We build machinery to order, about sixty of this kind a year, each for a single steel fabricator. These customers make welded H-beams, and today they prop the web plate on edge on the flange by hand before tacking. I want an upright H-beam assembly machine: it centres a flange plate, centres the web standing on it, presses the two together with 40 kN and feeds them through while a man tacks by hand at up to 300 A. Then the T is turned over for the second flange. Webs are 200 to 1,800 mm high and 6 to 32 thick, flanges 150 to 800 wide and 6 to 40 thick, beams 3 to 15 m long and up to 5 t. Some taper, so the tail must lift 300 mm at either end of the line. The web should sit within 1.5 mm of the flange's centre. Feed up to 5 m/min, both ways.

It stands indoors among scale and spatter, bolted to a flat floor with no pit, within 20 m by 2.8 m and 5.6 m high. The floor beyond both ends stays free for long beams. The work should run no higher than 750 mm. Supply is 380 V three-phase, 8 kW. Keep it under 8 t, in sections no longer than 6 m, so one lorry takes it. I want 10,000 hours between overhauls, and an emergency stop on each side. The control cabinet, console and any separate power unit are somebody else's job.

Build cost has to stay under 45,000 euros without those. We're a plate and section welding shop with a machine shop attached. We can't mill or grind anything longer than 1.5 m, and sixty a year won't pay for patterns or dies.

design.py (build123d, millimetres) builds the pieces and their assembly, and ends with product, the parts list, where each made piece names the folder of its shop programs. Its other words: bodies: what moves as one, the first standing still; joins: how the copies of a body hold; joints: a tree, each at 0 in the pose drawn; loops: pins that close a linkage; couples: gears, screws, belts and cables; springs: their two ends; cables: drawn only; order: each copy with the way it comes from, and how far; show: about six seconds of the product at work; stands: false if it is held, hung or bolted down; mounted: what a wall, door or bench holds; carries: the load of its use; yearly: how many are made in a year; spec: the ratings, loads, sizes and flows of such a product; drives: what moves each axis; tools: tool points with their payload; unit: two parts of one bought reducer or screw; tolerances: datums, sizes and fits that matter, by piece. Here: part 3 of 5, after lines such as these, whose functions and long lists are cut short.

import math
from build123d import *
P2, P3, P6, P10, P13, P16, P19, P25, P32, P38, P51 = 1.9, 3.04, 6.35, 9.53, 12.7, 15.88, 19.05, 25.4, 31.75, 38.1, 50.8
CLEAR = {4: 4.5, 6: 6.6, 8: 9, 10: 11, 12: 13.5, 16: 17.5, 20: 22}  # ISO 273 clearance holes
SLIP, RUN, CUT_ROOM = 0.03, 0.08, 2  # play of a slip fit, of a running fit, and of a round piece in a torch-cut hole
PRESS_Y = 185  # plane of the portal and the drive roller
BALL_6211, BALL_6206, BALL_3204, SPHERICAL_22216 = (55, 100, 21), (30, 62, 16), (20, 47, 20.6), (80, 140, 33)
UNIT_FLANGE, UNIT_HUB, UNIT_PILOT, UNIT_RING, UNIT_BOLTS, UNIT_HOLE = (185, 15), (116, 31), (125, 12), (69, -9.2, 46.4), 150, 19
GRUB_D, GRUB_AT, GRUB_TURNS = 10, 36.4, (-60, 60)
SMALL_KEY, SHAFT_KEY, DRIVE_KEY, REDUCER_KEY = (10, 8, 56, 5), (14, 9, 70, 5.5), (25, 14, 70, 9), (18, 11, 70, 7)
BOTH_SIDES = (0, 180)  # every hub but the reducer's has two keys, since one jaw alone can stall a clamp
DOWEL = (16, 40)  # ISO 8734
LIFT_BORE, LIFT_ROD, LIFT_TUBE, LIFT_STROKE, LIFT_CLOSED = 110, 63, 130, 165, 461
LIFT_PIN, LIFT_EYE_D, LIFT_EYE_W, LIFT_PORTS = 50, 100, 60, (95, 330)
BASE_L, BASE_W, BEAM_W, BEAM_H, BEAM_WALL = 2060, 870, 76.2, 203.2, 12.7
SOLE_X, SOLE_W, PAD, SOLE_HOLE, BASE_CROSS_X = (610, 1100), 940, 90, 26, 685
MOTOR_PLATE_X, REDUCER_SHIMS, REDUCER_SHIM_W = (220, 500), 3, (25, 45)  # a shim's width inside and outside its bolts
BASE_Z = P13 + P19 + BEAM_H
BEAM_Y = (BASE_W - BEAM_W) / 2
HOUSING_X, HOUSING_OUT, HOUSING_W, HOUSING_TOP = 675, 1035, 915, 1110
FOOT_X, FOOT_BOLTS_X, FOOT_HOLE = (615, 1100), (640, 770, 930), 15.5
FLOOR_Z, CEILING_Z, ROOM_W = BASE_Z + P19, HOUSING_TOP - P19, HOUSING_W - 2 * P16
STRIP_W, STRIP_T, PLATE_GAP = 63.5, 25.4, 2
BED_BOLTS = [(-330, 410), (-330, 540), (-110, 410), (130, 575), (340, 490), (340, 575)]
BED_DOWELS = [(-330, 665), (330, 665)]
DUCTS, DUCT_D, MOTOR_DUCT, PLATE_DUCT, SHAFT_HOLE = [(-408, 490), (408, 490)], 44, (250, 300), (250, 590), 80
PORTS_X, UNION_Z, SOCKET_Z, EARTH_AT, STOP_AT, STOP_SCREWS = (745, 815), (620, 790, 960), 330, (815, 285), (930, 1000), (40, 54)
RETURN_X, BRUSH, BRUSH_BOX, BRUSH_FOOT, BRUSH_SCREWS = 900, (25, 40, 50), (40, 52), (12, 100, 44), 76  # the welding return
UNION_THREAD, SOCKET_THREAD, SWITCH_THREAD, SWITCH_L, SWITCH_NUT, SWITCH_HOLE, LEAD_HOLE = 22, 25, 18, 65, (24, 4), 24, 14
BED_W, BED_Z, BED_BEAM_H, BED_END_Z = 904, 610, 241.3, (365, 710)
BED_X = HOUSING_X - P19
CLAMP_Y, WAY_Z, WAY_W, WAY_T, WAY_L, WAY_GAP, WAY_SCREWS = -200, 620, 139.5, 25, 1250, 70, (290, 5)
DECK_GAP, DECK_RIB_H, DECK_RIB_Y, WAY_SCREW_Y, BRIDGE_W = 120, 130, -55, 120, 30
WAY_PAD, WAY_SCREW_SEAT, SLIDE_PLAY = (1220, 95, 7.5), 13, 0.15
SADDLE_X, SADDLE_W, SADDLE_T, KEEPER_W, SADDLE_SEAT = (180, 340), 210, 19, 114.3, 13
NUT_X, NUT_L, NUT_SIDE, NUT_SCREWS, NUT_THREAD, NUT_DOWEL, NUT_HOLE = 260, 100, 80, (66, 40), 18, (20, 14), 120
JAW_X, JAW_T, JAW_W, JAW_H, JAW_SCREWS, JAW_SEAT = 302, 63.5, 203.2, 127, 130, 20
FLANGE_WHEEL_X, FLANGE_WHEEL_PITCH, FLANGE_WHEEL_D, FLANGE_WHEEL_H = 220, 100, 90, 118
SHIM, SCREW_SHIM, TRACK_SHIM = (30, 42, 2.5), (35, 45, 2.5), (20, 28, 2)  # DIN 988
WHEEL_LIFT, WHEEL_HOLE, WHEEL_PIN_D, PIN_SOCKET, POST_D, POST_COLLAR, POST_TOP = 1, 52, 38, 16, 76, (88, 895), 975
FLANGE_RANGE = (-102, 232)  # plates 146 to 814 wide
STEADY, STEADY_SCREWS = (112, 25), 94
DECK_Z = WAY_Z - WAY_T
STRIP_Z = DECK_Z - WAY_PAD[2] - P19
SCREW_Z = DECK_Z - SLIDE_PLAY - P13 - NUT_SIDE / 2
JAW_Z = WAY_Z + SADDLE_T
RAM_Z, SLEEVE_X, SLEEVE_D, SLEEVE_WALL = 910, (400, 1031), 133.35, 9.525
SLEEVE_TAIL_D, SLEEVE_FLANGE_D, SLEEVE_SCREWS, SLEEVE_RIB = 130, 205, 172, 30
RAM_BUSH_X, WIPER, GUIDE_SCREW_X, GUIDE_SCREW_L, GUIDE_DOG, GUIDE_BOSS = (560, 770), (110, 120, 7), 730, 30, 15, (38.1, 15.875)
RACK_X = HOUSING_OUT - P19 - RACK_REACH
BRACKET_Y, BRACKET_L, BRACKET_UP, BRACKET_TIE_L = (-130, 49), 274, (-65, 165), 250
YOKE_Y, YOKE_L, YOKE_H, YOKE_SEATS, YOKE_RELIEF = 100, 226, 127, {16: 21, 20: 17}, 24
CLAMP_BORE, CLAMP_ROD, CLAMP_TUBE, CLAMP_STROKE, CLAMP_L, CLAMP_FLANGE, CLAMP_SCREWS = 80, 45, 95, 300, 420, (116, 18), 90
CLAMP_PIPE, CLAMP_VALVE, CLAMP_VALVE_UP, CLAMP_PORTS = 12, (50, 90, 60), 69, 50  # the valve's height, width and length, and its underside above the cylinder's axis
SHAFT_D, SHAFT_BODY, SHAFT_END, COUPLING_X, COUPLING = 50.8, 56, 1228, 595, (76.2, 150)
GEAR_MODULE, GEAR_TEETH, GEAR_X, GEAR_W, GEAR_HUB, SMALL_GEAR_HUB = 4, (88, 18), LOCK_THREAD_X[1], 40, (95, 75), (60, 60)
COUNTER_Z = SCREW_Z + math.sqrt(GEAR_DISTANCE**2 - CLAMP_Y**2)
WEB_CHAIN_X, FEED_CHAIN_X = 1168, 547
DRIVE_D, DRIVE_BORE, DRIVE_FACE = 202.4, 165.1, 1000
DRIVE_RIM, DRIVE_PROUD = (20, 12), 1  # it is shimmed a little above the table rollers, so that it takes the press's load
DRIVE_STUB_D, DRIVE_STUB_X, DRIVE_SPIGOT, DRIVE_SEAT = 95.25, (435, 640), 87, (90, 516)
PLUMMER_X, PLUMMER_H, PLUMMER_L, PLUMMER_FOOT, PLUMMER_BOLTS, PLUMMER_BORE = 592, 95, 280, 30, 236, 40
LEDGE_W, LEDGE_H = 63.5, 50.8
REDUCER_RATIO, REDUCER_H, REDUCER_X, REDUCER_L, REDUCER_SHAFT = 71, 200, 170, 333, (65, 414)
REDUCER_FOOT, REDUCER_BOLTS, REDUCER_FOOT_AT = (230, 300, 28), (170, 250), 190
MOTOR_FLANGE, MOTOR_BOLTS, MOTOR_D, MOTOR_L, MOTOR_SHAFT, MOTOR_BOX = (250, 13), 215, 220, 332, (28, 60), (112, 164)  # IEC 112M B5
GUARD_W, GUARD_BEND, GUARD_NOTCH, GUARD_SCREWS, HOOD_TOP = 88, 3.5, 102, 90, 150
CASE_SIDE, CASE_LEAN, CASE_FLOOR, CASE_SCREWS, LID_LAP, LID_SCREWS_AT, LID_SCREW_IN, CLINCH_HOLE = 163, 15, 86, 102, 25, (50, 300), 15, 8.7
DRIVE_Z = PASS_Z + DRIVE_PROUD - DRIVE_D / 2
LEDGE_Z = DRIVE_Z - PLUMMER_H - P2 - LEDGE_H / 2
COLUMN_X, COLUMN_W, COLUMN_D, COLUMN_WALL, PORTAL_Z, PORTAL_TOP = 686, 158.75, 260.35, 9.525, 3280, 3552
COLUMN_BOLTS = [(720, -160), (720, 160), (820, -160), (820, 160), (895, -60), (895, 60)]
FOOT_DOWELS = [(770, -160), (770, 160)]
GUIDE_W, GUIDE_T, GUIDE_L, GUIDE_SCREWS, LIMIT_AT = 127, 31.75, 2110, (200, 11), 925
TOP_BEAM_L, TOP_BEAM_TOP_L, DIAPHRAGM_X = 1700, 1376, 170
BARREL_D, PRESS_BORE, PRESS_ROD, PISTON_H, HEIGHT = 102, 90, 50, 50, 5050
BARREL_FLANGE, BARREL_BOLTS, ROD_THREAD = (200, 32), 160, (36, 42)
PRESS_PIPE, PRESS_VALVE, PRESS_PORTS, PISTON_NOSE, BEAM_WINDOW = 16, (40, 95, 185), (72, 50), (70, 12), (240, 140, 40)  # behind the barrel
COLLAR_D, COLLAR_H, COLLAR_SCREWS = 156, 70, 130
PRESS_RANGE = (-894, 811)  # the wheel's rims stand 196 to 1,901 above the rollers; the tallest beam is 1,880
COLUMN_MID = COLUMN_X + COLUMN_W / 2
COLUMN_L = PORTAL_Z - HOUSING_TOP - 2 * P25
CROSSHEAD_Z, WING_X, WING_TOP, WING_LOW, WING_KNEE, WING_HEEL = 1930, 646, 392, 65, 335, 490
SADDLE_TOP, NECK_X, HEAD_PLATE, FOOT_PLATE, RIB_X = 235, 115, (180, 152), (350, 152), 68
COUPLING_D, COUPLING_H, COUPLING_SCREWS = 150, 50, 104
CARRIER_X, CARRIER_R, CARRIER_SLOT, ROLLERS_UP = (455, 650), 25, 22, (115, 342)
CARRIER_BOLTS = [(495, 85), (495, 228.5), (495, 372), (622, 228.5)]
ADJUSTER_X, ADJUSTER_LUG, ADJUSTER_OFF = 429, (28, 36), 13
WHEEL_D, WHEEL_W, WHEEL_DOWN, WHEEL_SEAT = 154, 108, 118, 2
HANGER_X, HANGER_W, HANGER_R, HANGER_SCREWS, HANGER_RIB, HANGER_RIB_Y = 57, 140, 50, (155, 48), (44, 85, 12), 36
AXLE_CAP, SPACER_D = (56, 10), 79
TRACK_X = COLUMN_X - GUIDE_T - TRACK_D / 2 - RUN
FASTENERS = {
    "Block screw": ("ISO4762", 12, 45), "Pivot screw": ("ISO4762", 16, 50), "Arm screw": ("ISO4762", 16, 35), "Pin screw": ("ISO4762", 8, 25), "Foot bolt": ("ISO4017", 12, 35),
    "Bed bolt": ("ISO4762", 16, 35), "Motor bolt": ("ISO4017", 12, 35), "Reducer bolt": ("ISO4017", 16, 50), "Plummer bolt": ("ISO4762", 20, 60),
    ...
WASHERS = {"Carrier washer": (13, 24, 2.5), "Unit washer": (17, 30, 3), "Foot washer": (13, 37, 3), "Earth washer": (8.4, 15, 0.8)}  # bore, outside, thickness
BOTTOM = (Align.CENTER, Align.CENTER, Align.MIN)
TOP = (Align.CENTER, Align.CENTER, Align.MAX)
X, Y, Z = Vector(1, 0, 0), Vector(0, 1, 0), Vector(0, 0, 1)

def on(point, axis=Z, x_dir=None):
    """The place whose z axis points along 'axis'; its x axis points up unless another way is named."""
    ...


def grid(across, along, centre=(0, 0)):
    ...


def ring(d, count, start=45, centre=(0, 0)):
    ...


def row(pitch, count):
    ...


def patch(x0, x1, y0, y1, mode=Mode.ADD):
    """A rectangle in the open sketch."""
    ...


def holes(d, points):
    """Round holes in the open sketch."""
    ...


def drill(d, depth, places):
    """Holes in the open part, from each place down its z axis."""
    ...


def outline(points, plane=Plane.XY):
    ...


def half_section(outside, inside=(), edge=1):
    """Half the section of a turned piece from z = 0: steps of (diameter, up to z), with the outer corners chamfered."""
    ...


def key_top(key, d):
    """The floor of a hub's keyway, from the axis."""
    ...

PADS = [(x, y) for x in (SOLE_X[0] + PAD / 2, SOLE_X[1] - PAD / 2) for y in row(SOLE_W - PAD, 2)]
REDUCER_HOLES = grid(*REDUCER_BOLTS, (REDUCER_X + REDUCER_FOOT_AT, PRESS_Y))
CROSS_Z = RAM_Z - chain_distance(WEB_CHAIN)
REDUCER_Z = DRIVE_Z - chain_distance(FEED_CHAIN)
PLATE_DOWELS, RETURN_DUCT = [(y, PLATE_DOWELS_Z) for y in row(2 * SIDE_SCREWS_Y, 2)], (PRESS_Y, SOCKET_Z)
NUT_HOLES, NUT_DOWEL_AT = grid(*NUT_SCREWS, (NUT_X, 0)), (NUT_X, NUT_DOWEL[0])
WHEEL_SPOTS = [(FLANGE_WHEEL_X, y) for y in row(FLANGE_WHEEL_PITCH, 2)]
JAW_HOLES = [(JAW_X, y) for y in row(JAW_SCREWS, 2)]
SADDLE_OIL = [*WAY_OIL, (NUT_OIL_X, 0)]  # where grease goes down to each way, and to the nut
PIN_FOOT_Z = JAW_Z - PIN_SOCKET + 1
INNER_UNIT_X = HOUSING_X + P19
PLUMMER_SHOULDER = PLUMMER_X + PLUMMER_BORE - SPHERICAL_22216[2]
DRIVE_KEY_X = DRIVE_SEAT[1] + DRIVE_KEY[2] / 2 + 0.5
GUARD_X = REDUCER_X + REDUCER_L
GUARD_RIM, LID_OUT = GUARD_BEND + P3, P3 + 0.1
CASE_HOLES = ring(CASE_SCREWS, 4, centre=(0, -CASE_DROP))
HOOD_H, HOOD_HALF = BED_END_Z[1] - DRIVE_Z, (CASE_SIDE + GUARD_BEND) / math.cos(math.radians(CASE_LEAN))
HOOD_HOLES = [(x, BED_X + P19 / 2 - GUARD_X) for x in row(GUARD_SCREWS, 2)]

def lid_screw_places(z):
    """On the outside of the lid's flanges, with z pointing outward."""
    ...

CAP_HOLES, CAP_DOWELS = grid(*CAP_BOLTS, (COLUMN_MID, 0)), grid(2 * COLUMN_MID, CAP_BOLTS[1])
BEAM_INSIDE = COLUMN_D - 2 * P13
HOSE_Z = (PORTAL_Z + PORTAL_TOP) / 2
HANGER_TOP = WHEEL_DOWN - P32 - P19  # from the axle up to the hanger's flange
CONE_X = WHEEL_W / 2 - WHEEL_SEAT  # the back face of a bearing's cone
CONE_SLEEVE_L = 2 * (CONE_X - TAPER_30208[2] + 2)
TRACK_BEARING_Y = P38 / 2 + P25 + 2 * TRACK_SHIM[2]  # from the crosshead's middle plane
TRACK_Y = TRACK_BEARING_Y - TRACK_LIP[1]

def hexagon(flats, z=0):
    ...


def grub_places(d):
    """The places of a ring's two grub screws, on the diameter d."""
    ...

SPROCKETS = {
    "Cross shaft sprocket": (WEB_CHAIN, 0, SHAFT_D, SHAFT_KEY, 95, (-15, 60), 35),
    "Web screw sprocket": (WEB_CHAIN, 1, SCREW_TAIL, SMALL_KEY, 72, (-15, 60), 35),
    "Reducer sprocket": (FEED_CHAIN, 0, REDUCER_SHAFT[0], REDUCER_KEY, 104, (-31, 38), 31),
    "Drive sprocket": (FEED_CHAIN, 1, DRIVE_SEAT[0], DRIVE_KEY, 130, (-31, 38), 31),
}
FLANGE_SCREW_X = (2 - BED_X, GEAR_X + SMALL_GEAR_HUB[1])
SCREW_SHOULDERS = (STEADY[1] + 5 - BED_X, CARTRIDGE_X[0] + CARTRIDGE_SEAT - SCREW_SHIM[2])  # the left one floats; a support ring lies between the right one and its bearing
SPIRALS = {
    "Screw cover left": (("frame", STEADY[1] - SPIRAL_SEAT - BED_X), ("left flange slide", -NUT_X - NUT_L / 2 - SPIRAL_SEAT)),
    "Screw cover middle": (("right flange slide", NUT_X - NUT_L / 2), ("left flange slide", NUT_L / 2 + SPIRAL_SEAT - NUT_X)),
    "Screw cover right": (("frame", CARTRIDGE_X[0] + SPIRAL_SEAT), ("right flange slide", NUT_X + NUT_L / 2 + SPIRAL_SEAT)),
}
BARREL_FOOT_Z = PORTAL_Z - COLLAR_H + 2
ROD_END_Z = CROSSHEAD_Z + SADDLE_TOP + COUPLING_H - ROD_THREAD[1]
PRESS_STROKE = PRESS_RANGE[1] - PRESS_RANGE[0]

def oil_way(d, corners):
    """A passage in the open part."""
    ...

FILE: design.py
def make_press_barrel():
    """The counterbalance valve hangs under the flange, with both ports toward -x; a pipe runs from it to each end of the bore."""
    length, gland, flange = HEIGHT - BARREL_FOOT_Z, PORTAL_Z - BARREL_FOOT_Z, PORTAL_TOP - BARREL_FOOT_Z
    (width, out, height), (port_y, pitch), pipe_y, cap = PRESS_VALVE, PRESS_PORTS, (BARREL_D + PRESS_PIPE) / 2 - 1, gland + PRESS_STROKE + PISTON_H
    ports = [HOSE_Z - BARREL_FOOT_Z + z for z in row(pitch, 2)]
    with BuildPart() as barrel:
        revolve(half_section([(BARREL_D, flange), (BARREL_FLANGE[0], flange + BARREL_FLANGE[1]), (BARREL_D, length)], edge=2), Axis.Z)
        with Locations((0, pipe_y, gland + 1)):
            Cylinder(PRESS_PIPE / 2, cap - gland + 3, align=BOTTOM)
        with Locations((0, 0, flange)):
            Box(width, out, height, align=(Align.CENTER, Align.MIN, Align.MAX))
        drill(PRESS_BORE, cap - gland, [(0, 0, cap)])
        drill(PRESS_ROD + 0.1, gland, [(0, 0, gland)])
        drill(CLEAR[16], BARREL_FLANGE[1], [(*p, flange + BARREL_FLANGE[1]) for p in ring(BARREL_BOLTS, 6, 0)])
        drill(19, 14, [on((-width / 2, port_y, z), -X) for z in ports])  # G1/2
        for z, mouth in zip(ports, (gland + 7, cap - 5)):
            oil_way(9, [(-width / 2, port_y, z), (0, port_y, z), (0, pipe_y, z), (0, pipe_y, mouth), (0, PRESS_ROD * 0.8, mouth)])
    return barrel.part


def make_press_rod():
    piston = PORTAL_Z - PRESS_RANGE[0] - ROD_END_Z
    with BuildPart() as rod:
        revolve(half_section([ROD_THREAD, (PRESS_ROD, piston), (PISTON_NOSE[0], piston + PISTON_NOSE[1]), (PRESS_BORE - 0.1, piston + PISTON_H)]), Axis.Z)
    return rod.part


CLAMP_GLAND, CLAMP_PISTON = 50, 50
CLAMP_PORT_UP, CLAMP_PORT_OUT = CLAMP_VALVE_UP + CLAMP_VALVE[0], CLAMP_VALVE[2] / 2 - CLAMP_FLANGE[1]


def make_clamp_barrel():
    """The flange's front lies on z = 0, and the rod comes out toward +z. The double pilot check valve stands on the flange, over the yoke's path, and a pipe runs from it to the cap end."""
    (side, flange), pipe_x, cap = CLAMP_FLANGE, (CLAMP_TUBE + CLAMP_PIPE) / 2 - 1, -CLAMP_GLAND - CLAMP_STROKE - CLAMP_PISTON
    with BuildPart() as barrel:
        with BuildSketch():
            RectangleRounded(side, side, 8)
            patch(0, CLAMP_VALVE_UP, *row(CLAMP_PORTS + CLAMP_PIPE, 2))
            holes(CLEAR[12], grid(CLAMP_SCREWS, CLAMP_SCREWS))
        extrude(amount=-flange)
        Cylinder(CLAMP_TUBE / 2, CLAMP_L, align=TOP)
        with Locations((pipe_x, 0, -flange)):
            Cylinder(CLAMP_PIPE / 2, CLAMP_L - flange - 10, align=TOP)
        with Locations((CLAMP_VALVE_UP, 0, -flange)):
            Box(*CLAMP_VALVE, align=(Align.MIN, Align.CENTER, Align.MIN))
        drill(CLAMP_BORE, CLAMP_STROKE + CLAMP_PISTON, [(0, 0, -CLAMP_GLAND)])
        drill(CLAMP_ROD + 0.1, CLAMP_GLAND, [(0, 0, 0)])
        z, inner = -flange / 2, CLAMP_ROD * 0.4
        for y, way_on in zip(row(CLAMP_PORTS, 2), ([(pipe_x, 0, z), (pipe_x, 0, cap), (inner, 0, cap)], [(inner, CLAMP_PORTS / 2, -CLAMP_GLAND)])):
            drill(19, 14, [on((CLAMP_PORT_UP, y, CLAMP_PORT_OUT), X)])  # G1/2
            turn = CLAMP_PORT_UP - CLAMP_VALVE[0] / 2
            oil_way(8, [(CLAMP_PORT_UP, y, CLAMP_PORT_OUT), (turn, y, CLAMP_PORT_OUT), (turn, y, z), (way_on[0][0], y, z), *way_on])
    return barrel.part


def make_clamp_rod():
    length = CLAMP_GLAND + CLAMP_STROKE + CLAMP_PISTON + YOKE_Y - BRACKET_Y[1] - P32 - CLAMP_FLANGE[1]
    with BuildPart() as rod:
        revolve(half_section([(CLAMP_ROD, length - CLAMP_PISTON), (CLAMP_BORE - 0.1, length)]), Axis.Z)
        drill(20, 36, [on((0, 0, 0), -Z)])
    return rod.part


LIFT_NECK, LIFT_BASE, LIFT_PISTON, LIFT_GLAND = 65, 85, 70, 70


def cylinder_eye():
    """An eye about y in the open part, with its neck toward +z."""
    with BuildSketch(Plane.XZ) as eye:
        Circle(LIFT_EYE_D / 2)
        patch(-LIFT_ROD / 3, LIFT_ROD / 3, 0, LIFT_NECK)
        Circle(LIFT_PIN / 2, mode=Mode.SUBTRACT)
    extrude(eye.sketch, LIFT_EYE_W / 2, both=True)


def make_lift_barrel():
    room = LIFT_STROKE + LIFT_PISTON
    with BuildPart() as barrel:
        cylinder_eye()
        with Locations((0, 0, LIFT_NECK)):
            Cylinder(LIFT_TUBE / 2, LIFT_BASE + room + LIFT_GLAND - LIFT_NECK, align=BOTTOM)
        with Locations(*[on((0, 0, z), -Y) for z in LIFT_PORTS]):
            Cylinder(15, LIFT_TUBE / 2 + 12, align=BOTTOM)
        drill(LIFT_BORE, room, [(0, 0, LIFT_BASE + room)])
        drill(LIFT_ROD + 0.1, LIFT_GLAND, [(0, 0, LIFT_BASE + room + LIFT_GLAND)])
        drill(19, 12, [on((0, -LIFT_TUBE / 2 - 12, z), -Y) for z in LIFT_PORTS])  # G1/2 ports
    return barrel.part


def make_lift_rod():
    end = LIFT_CLOSED - LIFT_BASE
    with BuildPart() as rod:
        cylinder_eye()
        with Locations((0, 0, end)):
            Cylinder(LIFT_ROD / 2, end - LIFT_NECK, align=TOP)
            Cylinder(LIFT_BORE / 2 - 0.05, LIFT_PISTON, align=TOP)
    return rod.part


REDUCER_INPUT, REDUCER_INPUT_FROM = (50, 110), 6


def make_reducer_housing():
    """The motor's flange lies on z = 0, the output points to +z, and the feet stand toward -x."""
    length, width, foot = REDUCER_FOOT
    shape = [(0, 0), (125, 0), (125, 26), (95, 26), (95, 55), (155, 70), (155, 165), (130, 165), (90, 235), (90, REDUCER_L), (0, REDUCER_L)]
    with BuildPart() as housing:
        revolve(outline(shape, Plane.XZ), Axis.Z)
        with Locations((-REDUCER_H, 0, REDUCER_FOOT_AT)):
            Box(foot, width, length, align=(Align.MIN, Align.CENTER, Align.CENTER))
            Box(REDUCER_H - 60, 140, length - 20, align=(Align.MIN, Align.CENTER, Align.CENTER))
        drill(CLEAR[16], foot, [on((foot - REDUCER_H, y, z), X) for z, y in grid(*REDUCER_BOLTS, (REDUCER_FOOT_AT, 0))])
        drill(180, 5, [on((0, 0, 0), -Z)])
        drill(REDUCER_INPUT[0] + 0.1, REDUCER_INPUT[1] + REDUCER_INPUT_FROM, [on((0, 0, 0), -Z)])
        drill(REDUCER_SHAFT[0] + 0.1, REDUCER_L - REDUCER_INPUT[1] - REDUCER_INPUT_FROM, [(0, 0, REDUCER_L)])
        drill(12, 26, [on((*p, 0), -Z) for p in ring(MOTOR_BOLTS, 4)])
        drill(6, 16, [(*p, REDUCER_L) for p in ring(CASE_SCREWS, 4)])
    return housing.part


def make_reducer_input():
    (d, length), socket = REDUCER_INPUT, MOTOR_SHAFT[1] - REDUCER_INPUT_FROM
    with BuildPart() as hub:
        revolve(half_section([(d, length)], [(MOTOR_SHAFT[0], socket), (0, length)], 0.5), Axis.Z)
        Box(MOTOR_SHAFT[0] / 2 + 3.3, 8, socket, align=(Align.MIN, Align.CENTER, Align.MIN), mode=Mode.SUBTRACT)
    return hub.part


REDUCER_OUTPUT_FROM = REDUCER_INPUT[1] + REDUCER_INPUT_FROM + 0.1


def make_reducer_output():
    d, length = REDUCER_SHAFT[0], REDUCER_SHAFT[1] - REDUCER_OUTPUT_FROM
    with BuildPart() as shaft:
        revolve(half_section([(d - SLIP, length)]), Axis.Z)
        with BuildSketch(Plane((0, 0, length - REDUCER_KEY[2] / 2 - 2), x_dir=Z, z_dir=X)):
            SlotOverall(REDUCER_KEY[2], REDUCER_KEY[0])
        extrude(amount=key_top(REDUCER_KEY, d) - 0.3)
    return shaft.part


MOTOR_FRONT, MOTOR_COWL = 62, 88
MOTOR_BOX_AT = MOTOR_FRONT + 70


def make_motor_housing():
    """The flange's face lies on z = 0, the motor runs to -z, and the terminal box faces +y."""
    with BuildPart() as housing:
        with BuildSketch(Plane.XY.offset(-MOTOR_FRONT)):
            Circle(0.44 * MOTOR_D)
            with PolarLocations(0.45 * MOTOR_D, 36):
                Rectangle(0.1 * MOTOR_D, 4)
        extrude(amount=MOTOR_FRONT + MOTOR_COWL - MOTOR_L)
        Cylinder(90, MOTOR_FRONT, align=TOP)
        Cylinder(90 - SLIP, 4, align=BOTTOM)
        Cylinder(MOTOR_FLANGE[0] / 2, MOTOR_FLANGE[1], align=TOP)
        drill(15, MOTOR_FLANGE[1], ring(MOTOR_BOLTS, 4))
        with Locations((0, MOTOR_BOX[1], -MOTOR_BOX_AT)):
            Box(MOTOR_BOX[0], MOTOR_BOX[1] / 2, MOTOR_BOX[0], align=(Align.CENTER, Align.MAX, Align.CENTER))
        drill(MOTOR_SHAFT[0] + 0.2, MOTOR_L, [(0, 0, 4)])
    return housing.part


def make_motor_cowl():
    with BuildPart() as cowl:
        revolve(half_section([(MOTOR_D, MOTOR_COWL)], [(0, 3), (0.94 * MOTOR_D, MOTOR_COWL)], 0), Axis.Z)
        with BuildSketch():
            with PolarLocations(0.27 * MOTOR_D, 18):
                SlotOverall(0.25 * MOTOR_D, 7)
        extrude(amount=3, mode=Mode.SUBTRACT)
    return cowl.part


def make_motor_shaft():
    d, length = MOTOR_SHAFT
    with BuildPart() as shaft:
        with Locations((0, 0, length)):
            Cylinder((d - SLIP) / 2, length + MOTOR_L - 22, align=TOP)
            Box(d / 2 + 3, 8, length - 10, align=(Align.MIN, Align.CENTER, Align.MAX))
        with Locations((0, 0, MOTOR_COWL / 2 - MOTOR_L)):
            Cylinder(22, 35)
            with PolarLocations(0.22 * MOTOR_D, 7):
                Box(0.28 * MOTOR_D, 3, 35)
    return shaft.part


def make_switch():
    """A threaded barrel; its sensing face lies on z = 0."""
    with BuildPart() as switch:
        revolve(half_section([(SWITCH_THREAD, SWITCH_L - 12), (12, SWITCH_L)], edge=0.5), Axis.Z)
    return switch.part

def make_switch_nut():
    with BuildPart() as nut:
        extrude(hexagon(SWITCH_NUT[0]), SWITCH_NUT[1])
        drill(SWITCH_THREAD, SWITCH_NUT[1], [(0, 0, SWITCH_NUT[1])])
    return nut.part


def make_grommet():
    """Its groove takes a housing's wall, from z = 3."""
    with BuildPart() as grommet:
        revolve(half_section([(DUCT_D + 6, 3), (DUCT_D, P19 + 3), (DUCT_D + 6, P19 + 6)], [(DUCT_D - 6, P19 + 6)]), Axis.Z)
    return grommet.part


UNION_IN, UNION_OUT = 30, 26


def wall_fitting(thread, flats, bore):
    """Screwed into a wall whose outer face is z = UNION_IN."""
    with BuildPart() as fitting:
        revolve(half_section([(thread, UNION_IN + UNION_OUT)], edge=1), Axis.Z)
        extrude(hexagon(flats, UNION_IN), 9)
        drill(bore, UNION_IN + UNION_OUT, [(0, 0, UNION_IN + UNION_OUT)])
    return fitting.part


BRUSH_TOP = DRIVE_Z - DRIVE_SEAT[0] / 2 - LEDGE_Z  # above the ledge's middle
BRUSH_X = BRUSH_FOOT[0] + BRUSH_BOX[0] / 2


def make_brush_holder():
    """Its insulating foot lies on x = 0; the spring under the brush is not drawn."""
    with BuildPart() as holder:
        Box(*BRUSH_FOOT, align=(Align.MIN, Align.CENTER, Align.CENTER))
        with Locations((BRUSH_X, 0, -BRUSH_FOOT[2] / 2)):
            Box(*BRUSH_BOX, BRUSH_FOOT[2] / 2 + BRUSH_TOP - 10, align=BOTTOM)
        with Locations((BRUSH_X, 0, BRUSH_TOP + 5 - BRUSH[2])):
            Box(BRUSH[0] + 0.2, BRUSH[1] + 0.2, BRUSH[2], align=BOTTOM, mode=Mode.SUBTRACT)
        drill(CLEAR[8], BRUSH_FOOT[0], [on((BRUSH_FOOT[0], y, 0), X) for y in row(BRUSH_SCREWS, 2)])
    return holder.part


def make_brush():
    """Bedded to the drive roller's left stub."""
    with BuildPart() as brush:
        with Locations((BRUSH_X, 0, BRUSH_TOP + 5)):
            Box(*BRUSH, align=TOP)
        drill(DRIVE_SEAT[0] - SLIP, 2 * BRUSH_X, [on((2 * BRUSH_X, 0, DRIVE_Z - LEDGE_Z), X)])
    return brush.part


def make_union():
    return wall_fitting(UNION_THREAD, 27, 12)


def make_socket():
    return wall_fitting(SOCKET_THREAD, 30, 17)


EARTH_LUG = (15, 1, 24)  # ring, thickness, length to the barrel's mouth


def make_earth_lug():
    d, thick, length = EARTH_LUG
    with BuildPart() as lug:
        with BuildSketch():
            Circle(d / 2)
            patch(0, length, -2.5, 2.5)
            holes(8.4, [(0, 0)])
        extrude(amount=thick)
        with Locations(on((length, 0, 3.3), X)):
            Cylinder(3, 10, align=TOP)
    return lug.part


STOP_BOX, STOP_BASE, STOP_WALL, STOP_COLLAR, STOP_HEAD, STOP_CONTACTS = (68, 53), 27, 2.5, (29.5, 11), (40, 19, 92), (30, 40, 40)


def stop_shell(floor, rim):
    """Half of the box in the open part, closed at z = floor and open at z = rim."""
    for inset, start, mode in ((0, floor, Mode.ADD), (STOP_WALL, floor + math.copysign(STOP_WALL, rim - floor), Mode.SUBTRACT)):
        with BuildSketch(Plane.XY.offset(start)) as sketch:
            RectangleRounded(STOP_BOX[0] - 2 * inset, STOP_BOX[0] - 2 * inset, 6 - inset)
        extrude(sketch.sketch, rim - start, mode=mode)


def make_stop_base():
    """The lead comes in through the knock-out in its back."""
    with BuildPart() as base:
        stop_shell(0, STOP_BASE)
        drill(CLEAR[4], STOP_WALL, [(*p, STOP_WALL) for p in grid(*STOP_SCREWS)])
        drill(LEAD_HOLE, STOP_WALL, [(0, 0, STOP_WALL)])
    return base.part


def make_stop_lid():
    with BuildPart() as lid:
        stop_shell(STOP_BOX[1], STOP_BASE)
        with Locations((0, 0, STOP_BOX[1])):
            Cylinder(STOP_COLLAR[0] / 2, STOP_COLLAR[1], align=BOTTOM)
            Box(*STOP_CONTACTS, align=TOP)
        drill(22.3, STOP_COLLAR[1], [(0, 0, STOP_BOX[1] + STOP_COLLAR[1])])
    return lid.part


def make_stop_button():
    d, height, top = STOP_HEAD
    with BuildPart() as button:
        revolve(half_section([(22.2, top - height - STOP_BOX[1]), (d, top - STOP_BOX[1])], edge=0), Axis.Z)
        fillet(button.edges().group_by(Axis.Z)[-1], 7)
    return button.part

# ================================================================ layout, in the order of assembly

PLACES, BODIES, JOINS, JOINTS, LOOPS, CABLES = {}, {"frame": []}, [], [], [], []
SIDES = {"left": -1, "right": 1}
HOSE_D, RETURN_D, LEAD_D, RISER_X = 16, 16, 5, 722  # leads rise beside the inner walls, out of the yokes' way


def xyz(vector):
    return [round(v, 4) + 0.0 for v in Vector(vector)]


class Group:
    """Copies that are built aside together. Places and ways are given in the group's frame."""

    def __init__(self, name, frame=Location(), body="frame"):
        self.name, self.frame, self.body, self.before, self.steps = name, frame, body, [], []

    def point(self, point):
        return (self.frame * Pos(point)).position

    def way(self, way):
        return self.point(way) - self.frame.position

    def copy(self, piece, place, body=None):
        PLACES.setdefault(piece, []).append(self.frame * place)
        name = f"{piece}-{len(PLACES[piece])}"
        BODIES.setdefault(body or self.body, []).append(name)
        return name

    def step(self, names, way, travel):
        """A list of moves in place of one way is a path, from the piece's place outward."""
        how = {"path": [xyz(self.way(move)) for move in way]} if isinstance(way, list) else {"from": xyz(self.way(way)), "travel": travel}
        self.steps.append({"put": names, **how})

    def put(self, piece, place, way=Z, travel=300, body=None, **joined):
        """One copy; weld=, press= and the like name the copies that it is joined to."""
        name = self.copy(piece, place, body)
        self.step([name], way, travel)
        JOINS.extend([name, other, how] for how, others in joined.items() for other in others)
        return name

    def unit(self, parts, way, travel):
        """The parts of one bought unit, each as (piece, place, body)."""
        names = [self.copy(*part) for part in parts]
        self.step(names, way, travel)
        return names

    def several(self, piece, points, axis, travel, body=None, path=None):
        self.step([self.copy(piece, on(point, axis), body) for point in points], path or axis, travel)

    def screws(self, piece, points, axis, body=None, path=None, washer=None):
        """The points lie on the face that the screws clamp."""
        if washer:
            self.several(washer, points, axis, 30, body, path)
            points = [Vector(point) + axis * WASHERS[washer][2] for point in points]
        self.several(piece, points, axis, FASTENERS[piece][2] + 5, body, path)

    def take(self, group, way=Z, travel=1000):
        self.before += [*group.before, {"group": group.name, "steps": group.steps}]
        self.step(["@" + group.name], way, travel)

    def joint(self, name, kind, parent, at, axis, body=None, **more):
        JOINTS.append({"name": name, "type": kind, "on": parent, "moves": body or name, "at": xyz(self.point(at)), "axis": xyz(self.way(axis)), **more})

    def bearing(self, size, place, inner_body, outer_body, way, travel, shaft=None, seat=None):
        inner, outer = self.unit([(f"Bearing {size} inner ring", place, inner_body), (f"Bearing {size} outer ring", place, outer_body)], way, travel)
        JOINS.extend([a, b, "press"] for a, b in ((inner, shaft), (outer, seat)) if b)
        return inner, outer

    def bearing_unit(self, place, shaft_body, way):
        """A piloted bearing unit with its four screws. Its grub screws come in the ring, and are run down once the shaft is in."""
        group, ring_place = Group(f"bearing unit {len(PLACES.get('Bearing unit ring', [])) + 1}", self.frame * place), Pos(0, 0, UNIT_RING[1])
        group.unit([("Bearing unit housing", Location(), "frame"), ("Bearing unit ring", ring_place, shaft_body)], Z, 100)
        for turn, at in zip(GRUB_TURNS, grub_places(SHAFT_D - SLIP + 2 * FASTENERS["Large set screw"][2])):
            group.put("Large set screw", ring_place * at, [X.rotate(Axis.Z, turn) * ((UNIT_RING[0] - SHAFT_D) / 2 + 0.2), Z * 40], body=shaft_body)
        self.take(group, way, 250)
        self.screws("Large unit screw", [(place * Pos(*p, UNIT_FLANGE[1])).position for p in ring(UNIT_BOLTS, 4)], way, "frame", washer="Unit washer")

    def keys(self, piece, key, d, shaft, z, body, then=()):
        """A pair of keys; 'then' is the rest of the path on which each comes in."""
        for turn in BOTH_SIDES:
            place = shaft * Rot(0, 0, turn)
            self.put(piece, place * on((d / 2 - key[3], 0, z), X, Z), [radial(place) * (key[3] + 1), *then] if then else radial(place), 20, body)

    def set_screw(self, piece, key, d, hub, z, body, path=None):
        top = key_top(key, d) - 0.3 + FASTENERS[piece][2]
        self.put(piece, hub * on((top, 0, z), X, Z), path or radial(hub), 25, body)

    def sprocket(self, piece, place, way, body, screw_path=None):
        _, _, bore, key, _, _, screw_at = SPROCKETS[piece]
        name = self.put(piece, place, way, 120, body)
        self.set_screw("Long set screw", key, bore, place, screw_at, body, screw_path)
        return name

    def chain(self, piece, place):
        self.steps.append({"put": [self.copy(piece, place, "frame")], "in_place": "wound"})


def radial(place):
    return (place * Pos(X)).position - place.position


def normal(place):
    return (place * Pos(Z)).position - place.position


def across(side, x, thick):
    """A plate drawn in y and z, between |x| = x and x + thick."""
    return on((x if side > 0 else -x - thick, 0, 0), X, Y)


def facing(side, y, thick, z=0):
    """A plate drawn in |x| and z, between y and y + thick."""
    return on((0, y + thick, z), -Y, X) if side > 0 else on((0, y, z), Y, -X)


def level(side, z, thick, y=0):
    """A plate drawn in |x| and y, between z and z + thick."""
    return Pos(0, y, z) if side > 0 else on((0, y, z + thick), -Z, -X)


def turned(side, y=0):
    """The left one of a pair is the right one turned half round about the upright at y."""
    return Pos(0, y, 0) * Rot(0, 0, 0 if side > 0 else 180)


def cable(d, finish, corners, first_body="frame"):
    """Straights with a bend of 3.2 diameters at each corner."""
    # Hose ends, plugs, glands and the ties that hold the runs to the walls are left out
    corners = [Vector(c) for c in corners]
    ways = [(b - a).normalized() for a, b in zip(corners, corners[1:])]
    through = [[first_body, xyz(corners[0]), xyz(ways[0])]]
    for corner, u, v in zip(corners[1:], ways, ways[1:]):
        reach = max(3.2 * d * math.tan(math.radians(u.get_angle(v)) / 2), d)
        through += [["frame", xyz(corner - u * reach), xyz(u)], ["frame", xyz(corner + v * reach), xyz(v)]]
    CABLES.append({"d": d, "finish": finish, "through": [*through, ["frame", xyz(corners[-1]), xyz(ways[-1])]]})


machine = Group("machine")
MOTOR_PLATE_Z = REDUCER_Z - REDUCER_H - REDUCER_SHIMS * P2


def build_base():
    base, mid = Group("base"), P13 + P19 + BEAM_H / 2
    front = base.put("Base beam", Pos(0, -BEAM_Y, mid))
    crosses = [base.put("Base cross beam", on((x, 0, mid), Z, Y), Y, weld=[front]) for x in row(2 * BASE_CROSS_X, 2)]
    plate = base.put("Motor plate", Pos(0, 0, MOTOR_PLATE_Z - P38), Y, weld=[front])
    rear = base.put("Base beam", Pos(0, BEAM_Y, mid), Y, weld=[*crosses, plate])
    for side in SIDES.values():
        base.put("Base end", Pos(0, 0, mid) * across(side, BASE_L / 2 - P10, P10), X * side, weld=[front, rear])
        sole = base.put("Sole plate", turned(side) * Pos(0, 0, P13), -Z, weld=[front, rear])
        for spot in PADS:
            base.put("Foot pad", turned(side) * Pos(*spot), -Z, weld=[sole])
    machine.take(base)


GUARD = on((GUARD_X, PRESS_Y, DRIVE_Z), X, Y)


def build_gear_motor():
    drive, shaft = Group("gear motor"), on((REDUCER_X, PRESS_Y, REDUCER_Z), X)
    keyed, lid_screws = shaft * Rot(0, 0, 180), [GUARD * place for place in lid_screw_places(GUARD_W - LID_SCREW_IN)]
    drive.unit([("Reducer housing", shaft, "frame"), ("Reducer input", shaft * Pos(0, 0, REDUCER_INPUT_FROM), "feed motor"), ("Reducer output", keyed * Pos(0, 0, REDUCER_OUTPUT_FROM), "reducer output")], Z, 500)
    drive.unit([("Motor housing", shaft, "frame"), ("Motor cowl", shaft * Pos(0, 0, -MOTOR_L), "frame"), ("Motor shaft", shaft, "feed motor")], -X, 150)
    for way in (-1, 1):
        drive.screws("Motor bolt", [(shaft * Pos(*p, -MOTOR_FLANGE[1])).position for p in ring(MOTOR_BOLTS, 4) if p[0] * way > 0], -X, path=[-X * (FASTENERS["Motor bolt"][2] + 1), Z * way * 150])
    case = Group("chain case")
    tray = case.put("Chain case", GUARD)
    for place in lid_screws:
        case.put("Clinch nut", place * on((0, 0, -LID_OUT - P3), -Z), -normal(place), 20, press=[tray])
    drive.take(case, X, 120)
    drive.screws("Guard screw", [(GUARD * Pos(*p, P3)).position for p in CASE_HOLES], X)
    drive.sprocket("Reducer sprocket", keyed * Pos(0, 0, FEED_CHAIN_X - REDUCER_X), X, "reducer output", [-Z * 17, X * 60])
    drive.put("Case lid", GUARD * on((0, 0, GUARD_W), -Z, -X), X, 60)
    for place in lid_screws:
        drive.screws("Lid screw", [place.position], normal(place))
    for side in SIDES.values():
        for n in range(REDUCER_SHIMS):
            machine.put("Reducer shim", Pos(REDUCER_X + REDUCER_FOOT_AT, PRESS_Y, MOTOR_PLATE_Z + n * P2) * Rot(0, 0, 90 * side) * Pos(0, REDUCER_BOLTS[0] / 2))
    machine.take(drive)
    bolts = [(*p, REDUCER_Z - REDUCER_H + REDUCER_FOOT[2]) for p in REDUCER_HOLES]
    machine.screws("Reducer bolt", bolts[:2], Z, path=[Z * (FASTENERS["Reducer bolt"][2] + 1), X * REDUCER_BOLTS[0], Z * 400])
    machine.screws("Reducer bolt", bolts[2:], Z)
    machine.joint("reducer output", "hinge", "frame", (REDUCER_X + REDUCER_L, PRESS_Y, REDUCER_Z), X)
    machine.joint("feed motor", "hinge", "frame", (REDUCER_X, PRESS_Y, REDUCER_Z), X)


PINION_Z = {"left": CROSS_Z, "right": COUNTER_Z}
PINION_BODY = {"left": "cross shaft", "right": "countershaft"}
INNER_UNITS = {hand: on((side * INNER_UNIT_X, 0, PINION_Z[hand]), X * side) for hand, side in SIDES.items()}
EARTH = on((-EARTH_AT[0], ROOM_W / 2, EARTH_AT[1]), -Y, X)  # on bare metal
OPEN_SWITCH_X = RACK_X + YOKE_L / 2 + 3


def build_housing(hand):
    side, box = SIDES[hand], Group(f"{hand} housing")
    out, strip_x = X * side, side * (HOUSING_OUT - P19 - STRIP_T / 2)
    foot = box.put("Housing foot", turned(side) * Pos(0, 0, BASE_Z))
    inner = box.put(f"Inner wall {hand}", across(side, HOUSING_X, P19), weld=[foot])
    front = box.put("Front wall", facing(side, -HOUSING_W / 2, P16), -Y, weld=[foot, inner])
    rear = box.put(f"Rear wall {hand}", facing(side, ROOM_W / 2, P16), Y, weld=[foot, inner])
    top = box.put("Housing top", level(side, CEILING_Z, P19), weld=[inner, front, rear])
    for end, wall in ((-1, front), (1, rear)):
        box.put("Side strip", on((strip_x, end * (ROOM_W - STRIP_W) / 2, (FLOOR_Z + CEILING_Z) / 2), -X * end), out, weld=[wall])
    box.put("Top strip", on((strip_x, 0, CEILING_Z - STRIP_W / 2), X, Y), out, weld=[top])
    box.bearing_unit(INNER_UNITS[hand], PINION_BODY[hand], out)
    stop = on((side * STOP_AT[0], HOUSING_W / 2, STOP_AT[1]), Y, X)
    on_stop = [(stop * Pos(*p, STOP_WALL)).position for p in grid(*STOP_SCREWS)]
    box.put("Emergency stop base", stop, Y, 100)
    box.screws("Stop box screw", on_stop, Y)
    box.unit([("Emergency stop lid", stop, "frame"), ("Emergency stop button", stop * Pos(0, 0, STOP_BOX[1]), "frame")], Y, 100)
    if hand == "left":
        for duct in (MOTOR_DUCT, RETURN_DUCT):
            box.put("Grommet", on((3 - HOUSING_X, *duct), -X), X, 60)
        box.put("Welding socket", on((-RETURN_X, HOUSING_W / 2 - UNION_IN, SOCKET_Z), Y), Y, 50)
        box.put("Earth lug", EARTH, [-Y * 90, out * 400])
        box.screws("Earth screw", [(EARTH * Pos(0, 0, EARTH_LUG[1])).position], -Y, path=[-Y * 90, out * 400], washer="Earth washer")
        for x, socket in zip(PORTS_X, ("Power socket", "Control socket")):
            box.put(socket, on((-x, HOUSING_W / 2 - UNION_IN, SOCKET_Z), Y), Y, 50)
            for z in UNION_Z:
                box.put("Hose union", on((-x, HOUSING_W / 2 - UNION_IN, z), Y), Y, 50)
    machine.take(box, out, 800)
    for end in (-1, 1):
        bolts = [(side * x, end * BEAM_Y, FLOOR_Z) for x in FOOT_BOLTS_X]
        machine.screws("Foot bolt", bolts[:1], Z, path=[Z * 40, Y * end * 200], washer="Foot washer")
        machine.screws("Foot bolt", bolts[1:], Z, path=[Z * 40, -Y * end * 100, out * 400], washer="Foot washer")


def screw_gear_turn():
    """How far the flange screw is turned, so that its gear meshes with the wheel."""
    line = math.degrees(math.atan2(-CLAMP_Y, SCREW_Z - COUNTER_Z))
    step = 360 / GEAR_TEETH[1]
    return (line + 180 + (line * GEAR_TEETH[0] / 360 + 0.5) * step) % step


FLANGE_SCREW = on((0, CLAMP_Y, SCREW_Z), X) * Rot(0, 0, screw_gear_turn())


def build_flange_slide(bed, hand, nut, keeper):
    side, body = SIDES[hand], f"{hand} flange slide"
    slide = Group(body, turned(side, CLAMP_Y), body)
    saddle = slide.put("Saddle", Pos(0, 0, WAY_Z))
    slide.several("Grease nipple", [(SADDLE_X[1], y, WAY_Z + SADDLE_T / 2) for _, y in SADDLE_OIL], X, 30)
    bed.take(slide, Z, 300)
    bed.screws("Saddle screw", [slide.point((*p, JAW_Z - SADDLE_SEAT)) for p in NUT_HOLES], Z, body)
    bed.put("Dowel", slide.frame * Pos(*NUT_DOWEL_AT, SCREW_Z + NUT_SIDE / 2 - NUT_DOWEL[1] + 1), Z, 80, body, press=[saddle, keeper, nut])
    bed.put("Jaw block", slide.frame * Pos(JAW_X, 0, JAW_Z), body=body)
    for k, spot in enumerate(WHEEL_SPOTS):
        name, foot = f"{hand} flange wheel {k + 1}", JAW_Z + SHIM[2]
        bed.put("Shim ring", slide.frame * Pos(*spot, JAW_Z), body=body)
        wheel = Group(name, slide.frame)
        rim = wheel.put("Flange wheel", Pos(*spot, foot - WHEEL_LIFT), body=name)
        for n in (1, 0):
            wheel.bearing("6206", Pos(*spot, foot + n * BALL_6206[2]), body, name, -Z, 60, seat=rim)
        bed.take(wheel, Z, 300)
        slide.joint(name, "hinge", body, (*spot, foot + BALL_6206[2]), Z)
    bed.put("Jaw plate", slide.frame * Pos(0, 0, JAW_Z + JAW_H), body=body)
    bed.screws("Jaw screw", [slide.point((*p, JAW_Z + JAW_H + P25 - JAW_SEAT)) for p in JAW_HOLES], Z, body)
    for x, y in WHEEL_SPOTS:
        bed.put("Guide post" if y * side > 0 else "Wheel pin", slide.frame * Pos(x, y, PIN_FOOT_Z), body=body)
    tip = FLANGE_WHEEL_X - (WHEEL_PIN_D - RUN) / 2
    bed.screws("Long set screw", [slide.point((tip - FASTENERS["Long set screw"][2], y, JAW_Z + JAW_H + P25 / 2)) for _, y in WHEEL_SPOTS], -X * side, body)


def weld_roller_end(roller, shell, side, stub, stub_from, end_disc, disc_from):
    """A stub is welded into its disc on both faces, and the disc then to the tube. The journals are ground afterwards."""
    out = X * side
    end = Group(f"{roller.name} {'right' if side > 0 else 'left'} end", roller.frame * on((0, 0, 0), out), roller.body)
    shaft = end.put(stub, Pos(0, 0, stub_from))
    JOINS.append([end.put(end_disc, Pos(0, 0, disc_from), -Z, 100, weld=[shaft]), shell, "weld"])
    roller.take(end, out, 100)
    return shaft


BRUSH_PLACE = Pos(LEDGE_W - BED_X, PRESS_Y, LEDGE_Z)


def build_drive_roller(bed):
    roller = Group("drive roller", Pos(0, PRESS_Y, DRIVE_Z), "drive roller")
    shell = roller.put("Drive roller tube", on((DRIVE_RIM[0] - DRIVE_FACE / 2, 0, 0), X))
    stubs = {side: weld_roller_end(roller, shell, side, stub, DRIVE_STUB_X[0], "Drive roller disc", DRIVE_FACE / 2 - P51) for side, stub in ((-1, "Drive stub"), (1, "Keyed drive stub"))}
    roller.keys("Drive key", DRIVE_KEY, DRIVE_SEAT[0], on((0, 0, 0), X), DRIVE_KEY_X, None)
    roller.sprocket("Drive sprocket", on((FEED_CHAIN_X, 0, 0), X), X, None)
    for side in SIDES.values():
        roller.bearing("22216", on((side * PLUMMER_SHOULDER, 0, 0), X * side), None, "frame", X * side, 100, shaft=stubs[side])
        roller.put("Plummer block", on((side * (PLUMMER_X + P51), 0, 0), -X * side, -Y * side), X * side, 100, "frame")
    for side in SIDES.values():
        bed.put("Plummer shim", on((side * (PLUMMER_X + P51 / 2), PRESS_Y, LEDGE_Z + LEDGE_H / 2), Z, Y))
    bed.unit([("Earth brush holder", BRUSH_PLACE, None), ("Earth brush", BRUSH_PLACE, None)], X, 100)
    bed.screws("Brush screw", [(BRUSH_PLACE * Pos(BRUSH_FOOT[0], y, 0)).position for y in row(BRUSH_SCREWS, 2)], X)
    bed.take(roller, Z, 500)
    bed.screws("Plummer bolt", [(side * (PLUMMER_X + P51 / 2), PRESS_Y + y, DRIVE_Z - PLUMMER_H + PLUMMER_FOOT) for side in (-1, 1) for y in row(PLUMMER_BOLTS, 2)], Z)
    machine.joint("feed", "hinge", "frame", (0, PRESS_Y, DRIVE_Z), X, "drive roller")


SENSOR_Z = BED_Z + SWITCH_NUT[1] + 2


def build_bed():
    bed, beam_y = Group("bed"), (BED_W - BEAM_W) / 2
    left = bed.put("Bed end left", across(-1, BED_X, P19))
    front = bed.put("Bed front beam", Pos(0, -beam_y, BED_Z - BED_BEAM_H / 2), X, weld=[left])
    rear = bed.put("Bed rear beam", Pos(0, beam_y, BED_Z - BED_BEAM_H / 2), X, weld=[left])
    right = bed.put("Bed end right", across(1, BED_X, P19), X, weld=[front, rear])
    fore = bed.put("Deck strip", turned(-1, CLAMP_Y) * Pos(0, 0, STRIP_Z), weld=[left, right, front])
    deck = bed.put("Deck strip", turned(1, CLAMP_Y) * Pos(0, 0, STRIP_Z), weld=[left, right])
    for end, strip in ((-1, fore), (1, deck)):
        bed.put("Way pad", turned(end, CLAMP_Y) * Pos(0, 0, STRIP_Z + P19), weld=[strip])
    for x in (SADDLE_X[0] + FLANGE_RANGE[0] - BRIDGE_W / 2, SADDLE_X[1] + FLANGE_RANGE[1] + BRIDGE_W / 2):
        for side in SIDES.values():
            bed.put("Deck bridge", Pos(side * x, CLAMP_Y, DECK_Z - P10 - 1), weld=[fore, deck])
    bed.put("Deck rib", facing(1, DECK_RIB_Y, P13, STRIP_Z - DECK_RIB_H / 2), -Z, weld=[left, right, deck])
    for side, end in ((-1, left), (1, right)):
        bed.put("Ledge", on((side * (BED_X - LEDGE_W / 2), PRESS_Y, LEDGE_Z), Z, -Y * side), travel=400, weld=[end])
    steady = Group("screw steady", on((-BED_X, CLAMP_Y, SCREW_Z), X, Y))
    seat = steady.put("Screw steady", Location())
    steady.put("Steady bush", Pos(0, 0, 1), -Z, 40, press=[seat])
    bed.take(steady, -Z, 400)
    bed.screws("Steady screw", [steady.point((*p, STEADY[1])) for p in ring(STEADY_SCREWS, 2, 0)], X, path=[X * 120, -Z * 400])
    screw = Group("flange screw", body="flange screw")
    nuts = [(f"Flange screw nut {hand}", turned(side, CLAMP_Y) * Pos(NUT_X, 0, SCREW_Z), f"{hand} flange slide") for hand, side in SIDES.items()]
    covers = [(piece, on((start, CLAMP_Y, SCREW_Z), X if end > start else -X), body) for piece, ((body, start), (_, end)) in SPIRALS.items()]
    nuts = screw.unit([("Flange screw", FLANGE_SCREW * Pos(0, 0, FLANGE_SCREW_X[0]), None), *nuts, *covers], X, 100)[1:3]
    screw.put("Support ring", on((SCREW_SHOULDERS[1], CLAMP_Y, SCREW_Z), X), X, 200)
    bed.take(screw, X, 1400)
    keepers = [bed.put("Keeper", turned(side, CLAMP_Y) * Pos(0, 0, SCREW_Z + NUT_SIDE / 2), body=f"{hand} flange slide") for hand, side in SIDES.items()]
    for end in (-1, 1):
        bed.put("Way", turned(end, CLAMP_Y) * Pos(0, (WAY_GAP + WAY_W) / 2, DECK_Z + WAY_T / 2))
        bed.screws("Way screw", [(x, CLAMP_Y + end * WAY_SCREW_Y, WAY_Z - WAY_SCREW_SEAT) for x in row(*WAY_SCREWS)], Z)
    for hand, nut, keeper in zip(SIDES, nuts, keepers):
        build_flange_slide(bed, hand, nut, keeper)
    build_drive_roller(bed)
    bed.put("Plate sensor", on((0, -beam_y, SENSOR_Z), -Z), Z, 100)
    bed.put("Switch nut", Pos(0, -beam_y, BED_Z), Z, 30)
    machine.take(bed)


def bolt_bed(side):
    machine.screws("Bed bolt", [(side * INNER_UNIT_X, y, z) for y, z in BED_BOLTS], X * side)
    hand = "right" if side > 0 else "left"
    for y, z in BED_DOWELS:
        machine.put("Dowel", on((side * BED_X, y, z), X * side), X * side, 400, press=[f"Inner wall {hand}-1", f"Bed end {hand}-1"])
    machine.several("Grommet", [(side * (HOUSING_X - 3), *duct) for duct in DUCTS], X * side, 40)


def build_feed_chain():
    machine.chain("Feed chain", on((FEED_CHAIN_X, PRESS_Y, REDUCER_Z), X))
    hood = Group("chain hood", GUARD)
    band = hood.put("Hood band", Location())
    for z in (0, GUARD_W - P3):
        hood.put("Hood cheek", Pos(0, 0, z), -Y, weld=[band])
    machine.take(hood, Z, 500)
    machine.screws("Guard screw", [hood.point((x, HOOD_H + P3, z)) for x, z in HOOD_HOLES], Z)


COLUMN_Z = HOUSING_TOP + P25 + COLUMN_L / 2
RAIL_SWITCH_X = COLUMN_X - GUIDE_T - SWITCH_NUT[1]
DOWEL_IN = 18  # in the thinner of two plates


def build_column(hand):
    """The right column and its rail stand upside down: the left switch marks the top of the stroke, the right one slows the crosshead near the clamps."""
    side = SIDES[hand]
    column = Group(f"{hand} column", turned(side, PRESS_Y))
    middle, switch = Pos(COLUMN_MID, 0, COLUMN_Z) * Rot(180 if side > 0 else 0, 0, 0), on((RAIL_SWITCH_X, 0, COLUMN_Z - side * LIMIT_AT), X)
    post = column.put("Column", middle)
    foot = column.put("Column foot", Pos(0, 0, HOUSING_TOP), -Z, weld=[post])
    column.put("Column cap", Pos(COLUMN_MID, 0, PORTAL_Z - P25), weld=[post])
    column.put("Guide rail", middle * on((-(COLUMN_W + GUIDE_T) / 2, 0, 0), -X), -X)
    column.screws("Guide rail screw", [(COLUMN_X - GUIDE_T, 0, COLUMN_Z + z) for z in row(*GUIDE_SCREWS)], -X)
    column.put("Proximity switch", switch, -X, 100)
    column.put("Switch nut", switch, -X, 30)
    machine.take(column)
    machine.screws("Column bolt", [(side * x, PRESS_Y + y, CEILING_Z) for x, y in COLUMN_BOLTS], -Z, path=[-Z * 110, X * side * 500])
    for x, y in FOOT_DOWELS:
        machine.put("Dowel", Pos(side * x, PRESS_Y + y, HOUSING_TOP - DOWEL_IN), Z, 50, press=[foot, f"Housing top-{(side + 3) // 2}"])


def build_press_head(crosshead):
    head = Group("press head", Pos(0, PRESS_Y, CROSSHEAD_Z - WHEEL_DOWN), "crosshead")
    wheel = head.put("Press wheel", on((-WHEEL_W / 2, 0, 0), X), body="press wheel")
    for side in SIDES.values():
        if side > 0:
            head.put("Cone sleeve", on((-CONE_SLEEVE_L / 2, 0, 0), X), X, 120)
        head.bearing("30208", on((side * CONE_X, 0, 0), -X * side), None, "press wheel", X * side, 60, seat=wheel)
    for hand, side in SIDES.items():
        out, hanger = X * side, Group(f"{hand} hanger", head.frame * turned(side), "crosshead")
        head.put("Axle spacer", on((side * CONE_X, 0, 0), out), out, 60)
        flange = hanger.put("Hanger flange", Pos(0, 0, HANGER_TOP))
        cheek = hanger.put("Hanger cheek", across(1, HANGER_X, P32), -Z, weld=[flange])
        for y in row(2 * HANGER_RIB_Y, 2):
            hanger.put("Hanger rib", Pos(HANGER_X + P32, 0, 0) * facing(1, y - P10 / 2, P10, HANGER_TOP), X, weld=[flange, cheek])
        head.take(hanger, out, 100)
    end = HANGER_X + P32 + AXLE_CAP[1]
    head.put("Press axle", on((-end, 0, 0), X), -X)
    head.put("Axle cap", on((HANGER_X + P32, 0, 0), X), X, 120)
    head.screws("Axle screw", [(end, 0, 0)], X)
    head.put("Grease nipple", on((-end, 0, 0), -X), -X, 30)
    crosshead.take(head, -Z, 300)
    crosshead.screws("Hanger screw", [(*p, -P32 - P19) for p in grid(2 * HANGER_SCREWS[0], 2 * HANGER_SCREWS[1])], -Z)
    head.joint("press wheel", "hinge", "crosshead", (0, 0, 0), X)


def build_track_wheel(crosshead, axis, way):
    name = f"track wheel {len(PLACES.get('Track wheel', [])) + 1}"
    for n in (2, 1):
        crosshead.put("Track shim", axis * Pos(0, 0, TRACK_BEARING_Y - n * TRACK_SHIM[2]), way, 40)
    wheel = Group(name, crosshead.frame * axis)
    rim = wheel.put("Track wheel", Pos(0, 0, TRACK_Y), body=name)
    wheel.bearing("3204", Pos(0, 0, TRACK_BEARING_Y), "crosshead", name, Z, 40, seat=rim)
    crosshead.take(wheel, way, 80)
    crosshead.screws("Track screw", [(axis * Pos(0, 0, TRACK_BEARING_Y + BALL_3204[2])).position], way)
    wheel.joint(name, "hinge", "crosshead", (0, 0, TRACK_BEARING_Y + BALL_3204[2] / 2), Z)


def build_crosshead():
    head = Group("crosshead", Pos(0, PRESS_Y, CROSSHEAD_Z), "crosshead")
    corners = [(side, end) for side in (-1, 1) for end in (-1, 1)]
    web = head.put("Crosshead web", facing(1, -P38 / 2, P38))
    top = head.put("Crosshead top", Pos(0, 0, SADDLE_TOP - P25), weld=[web])
    foot = head.put("Crosshead foot", Pos(0, 0, -P32), -Z, weld=[web])
    for side, end in corners:
        head.put("Crosshead rib", Pos(0, end * (HEAD_PLATE[1] + P38) / 4, (SADDLE_TOP - P25) / 2) * across(side, RIB_X, P19), Y * end, weld=[web, top, foot])
        for z in ROLLERS_UP:
            head.put("Adjuster lug", on((side * ADJUSTER_X, end * P38 / 2, z), X * side, Y * end), Y * end, weld=[web])
    for side, end in corners:
        head.put("Roller carrier", facing(side, end * (P38 + P25) / 2 - P25 / 2, P25), Y * end)
    spots, face = [(side * x, z) for side in (-1, 1) for x, z in CARRIER_BOLTS], P38 / 2 + P25
    head.screws("Carrier bolt", [(x, -face, z) for x, z in spots], -Y, washer="Carrier washer")
    head.several("Carrier washer", [(x, face, z) for x, z in spots], Y, 40)
    head.several("Carrier nut", [(x, face + WASHERS["Carrier washer"][2], z) for x, z in spots], Y, 40)
    for side, end in corners:
        for z in ROLLERS_UP:
            inward, y = -X * side, end * (P38 / 2 + ADJUSTER_OFF)
            head.put("Adjuster nut", on((side * ADJUSTER_X, y, z), inward), Y * end, 80)
            head.screws("Adjusting screw", [(side * (CARRIER_X[0] - FASTENERS["Adjusting screw"][2]), y, z)], inward)
            build_track_wheel(head, on((side * TRACK_X, 0, z), Y * end), Y * end)
    head.put("Rod coupling", Pos(0, 0, SADDLE_TOP))
    head.screws("Coupling screw", [(*p, SADDLE_TOP + COUPLING_H) for p in ring(COUPLING_SCREWS, 4)], Z)
    build_press_head(head)
    machine.take(head, Z, 1700)
    head.joint("press", "slide", "frame", (0, 0, SADDLE_TOP), Z, "crosshead", range=list(PRESS_RANGE))

def build_top_beam():
    beam = Group("top beam", Pos(0, PRESS_Y, 0))
    front = beam.put("Beam side", facing(1, -COLUMN_D / 2, P13, PORTAL_Z))
    bottom = beam.put("Beam bottom", Pos(0, 0, PORTAL_Z), Y, weld=[front])
    top = beam.put("Beam top", Pos(0, 0, PORTAL_TOP - P19), Y, weld=[front])
    for side in SIDES.values():
        beam.put("Diaphragm", Pos(0, 0, HOSE_Z) * across(side, DIAPHRAGM_X, P13), Y, weld=[front, bottom, top])
    beam.put("Rear beam side", facing(1, BEAM_INSIDE / 2, P13, PORTAL_Z), Y, weld=[bottom, top])
    beam.put("Barrel collar", Pos(0, 0, PORTAL_Z - COLLAR_H), -Z)
    beam.screws("Collar screw", [(*p, PORTAL_Z - COLLAR_H) for p in ring(COLLAR_SCREWS, 4)], -Z)
    machine.take(beam)
    machine.screws("Beam bolt", [(side * x, PRESS_Y + y, PORTAL_Z + P19) for side in (-1, 1) for x, y in CAP_HOLES], Z)
    for x, y in CAP_DOWELS:
        machine.put("Dowel", Pos(x, PRESS_Y + y, PORTAL_Z + DOWEL_IN - DOWEL[1]), Z, 50, press=[bottom, f"Column cap-{2 if x > 0 else 1}"])
    machine.unit([("Press cylinder barrel", Pos(0, PRESS_Y, BARREL_FOOT_Z), "frame"), ("Press cylinder rod", Pos(0, PRESS_Y, ROD_END_Z), "crosshead")], Z, 1500)
    lock = (0, PRESS_Y + ROD_THREAD[0] / 2 + FASTENERS["Long set screw"][2], CROSSHEAD_Z + SADDLE_TOP + COUPLING_H / 2)
    machine.put("Long set screw", on(lock, Y), Y, 80, "crosshead")
    machine.screws("Barrel bolt", [(*p, PORTAL_TOP + BARREL_FLANGE[1]) for p in ring(BARREL_BOLTS, 6, 0, (0, PRESS_Y))], Z)


def ram_axis(side):
    """z is |x| along the ram, and x is up."""
    return on((0, 0, RAM_Z), X * side)


def build_sleeve(hand):
    side = SIDES[hand]
    sleeve = Group(f"{hand} sleeve", ram_axis(side))
    pipe = sleeve.put("Sleeve", Pos(0, 0, SLEEVE_X[0]))
    flange = sleeve.put("Sleeve flange", Pos(0, 0, HOUSING_X - P16), Z, 450, weld=[pipe])
    for turn in range(0, 360, 90):
        rib = Rot(0, 0, turn) * on((SLEEVE_D / 2, P10 / 2, HOUSING_X - P16), -Y, -Z)
        sleeve.put("Sleeve rib", rib, X.rotate(Axis.Z, turn), 100, weld=[pipe, flange])
    sleeve.put("Guide boss", on((0, SLEEVE_TAIL_D / 2, GUIDE_SCREW_X), Y), Y, 100, weld=[pipe])
    for x, way in zip(RAM_BUSH_X, (-Z, Z)):
        sleeve.put("Ram bush", Pos(0, 0, x), way, 350, press=[pipe])
    sleeve.put("Ram wiper", Pos(0, 0, SLEEVE_X[0]), -Z, 30, press=[pipe])
    machine.take(sleeve, [-X * side * 400, Z * 300, -Y * 600])
    machine.screws("Sleeve screw", [sleeve.point((*p, INNER_UNIT_X)) for p in ring(SLEEVE_SCREWS, 4)], X * side)
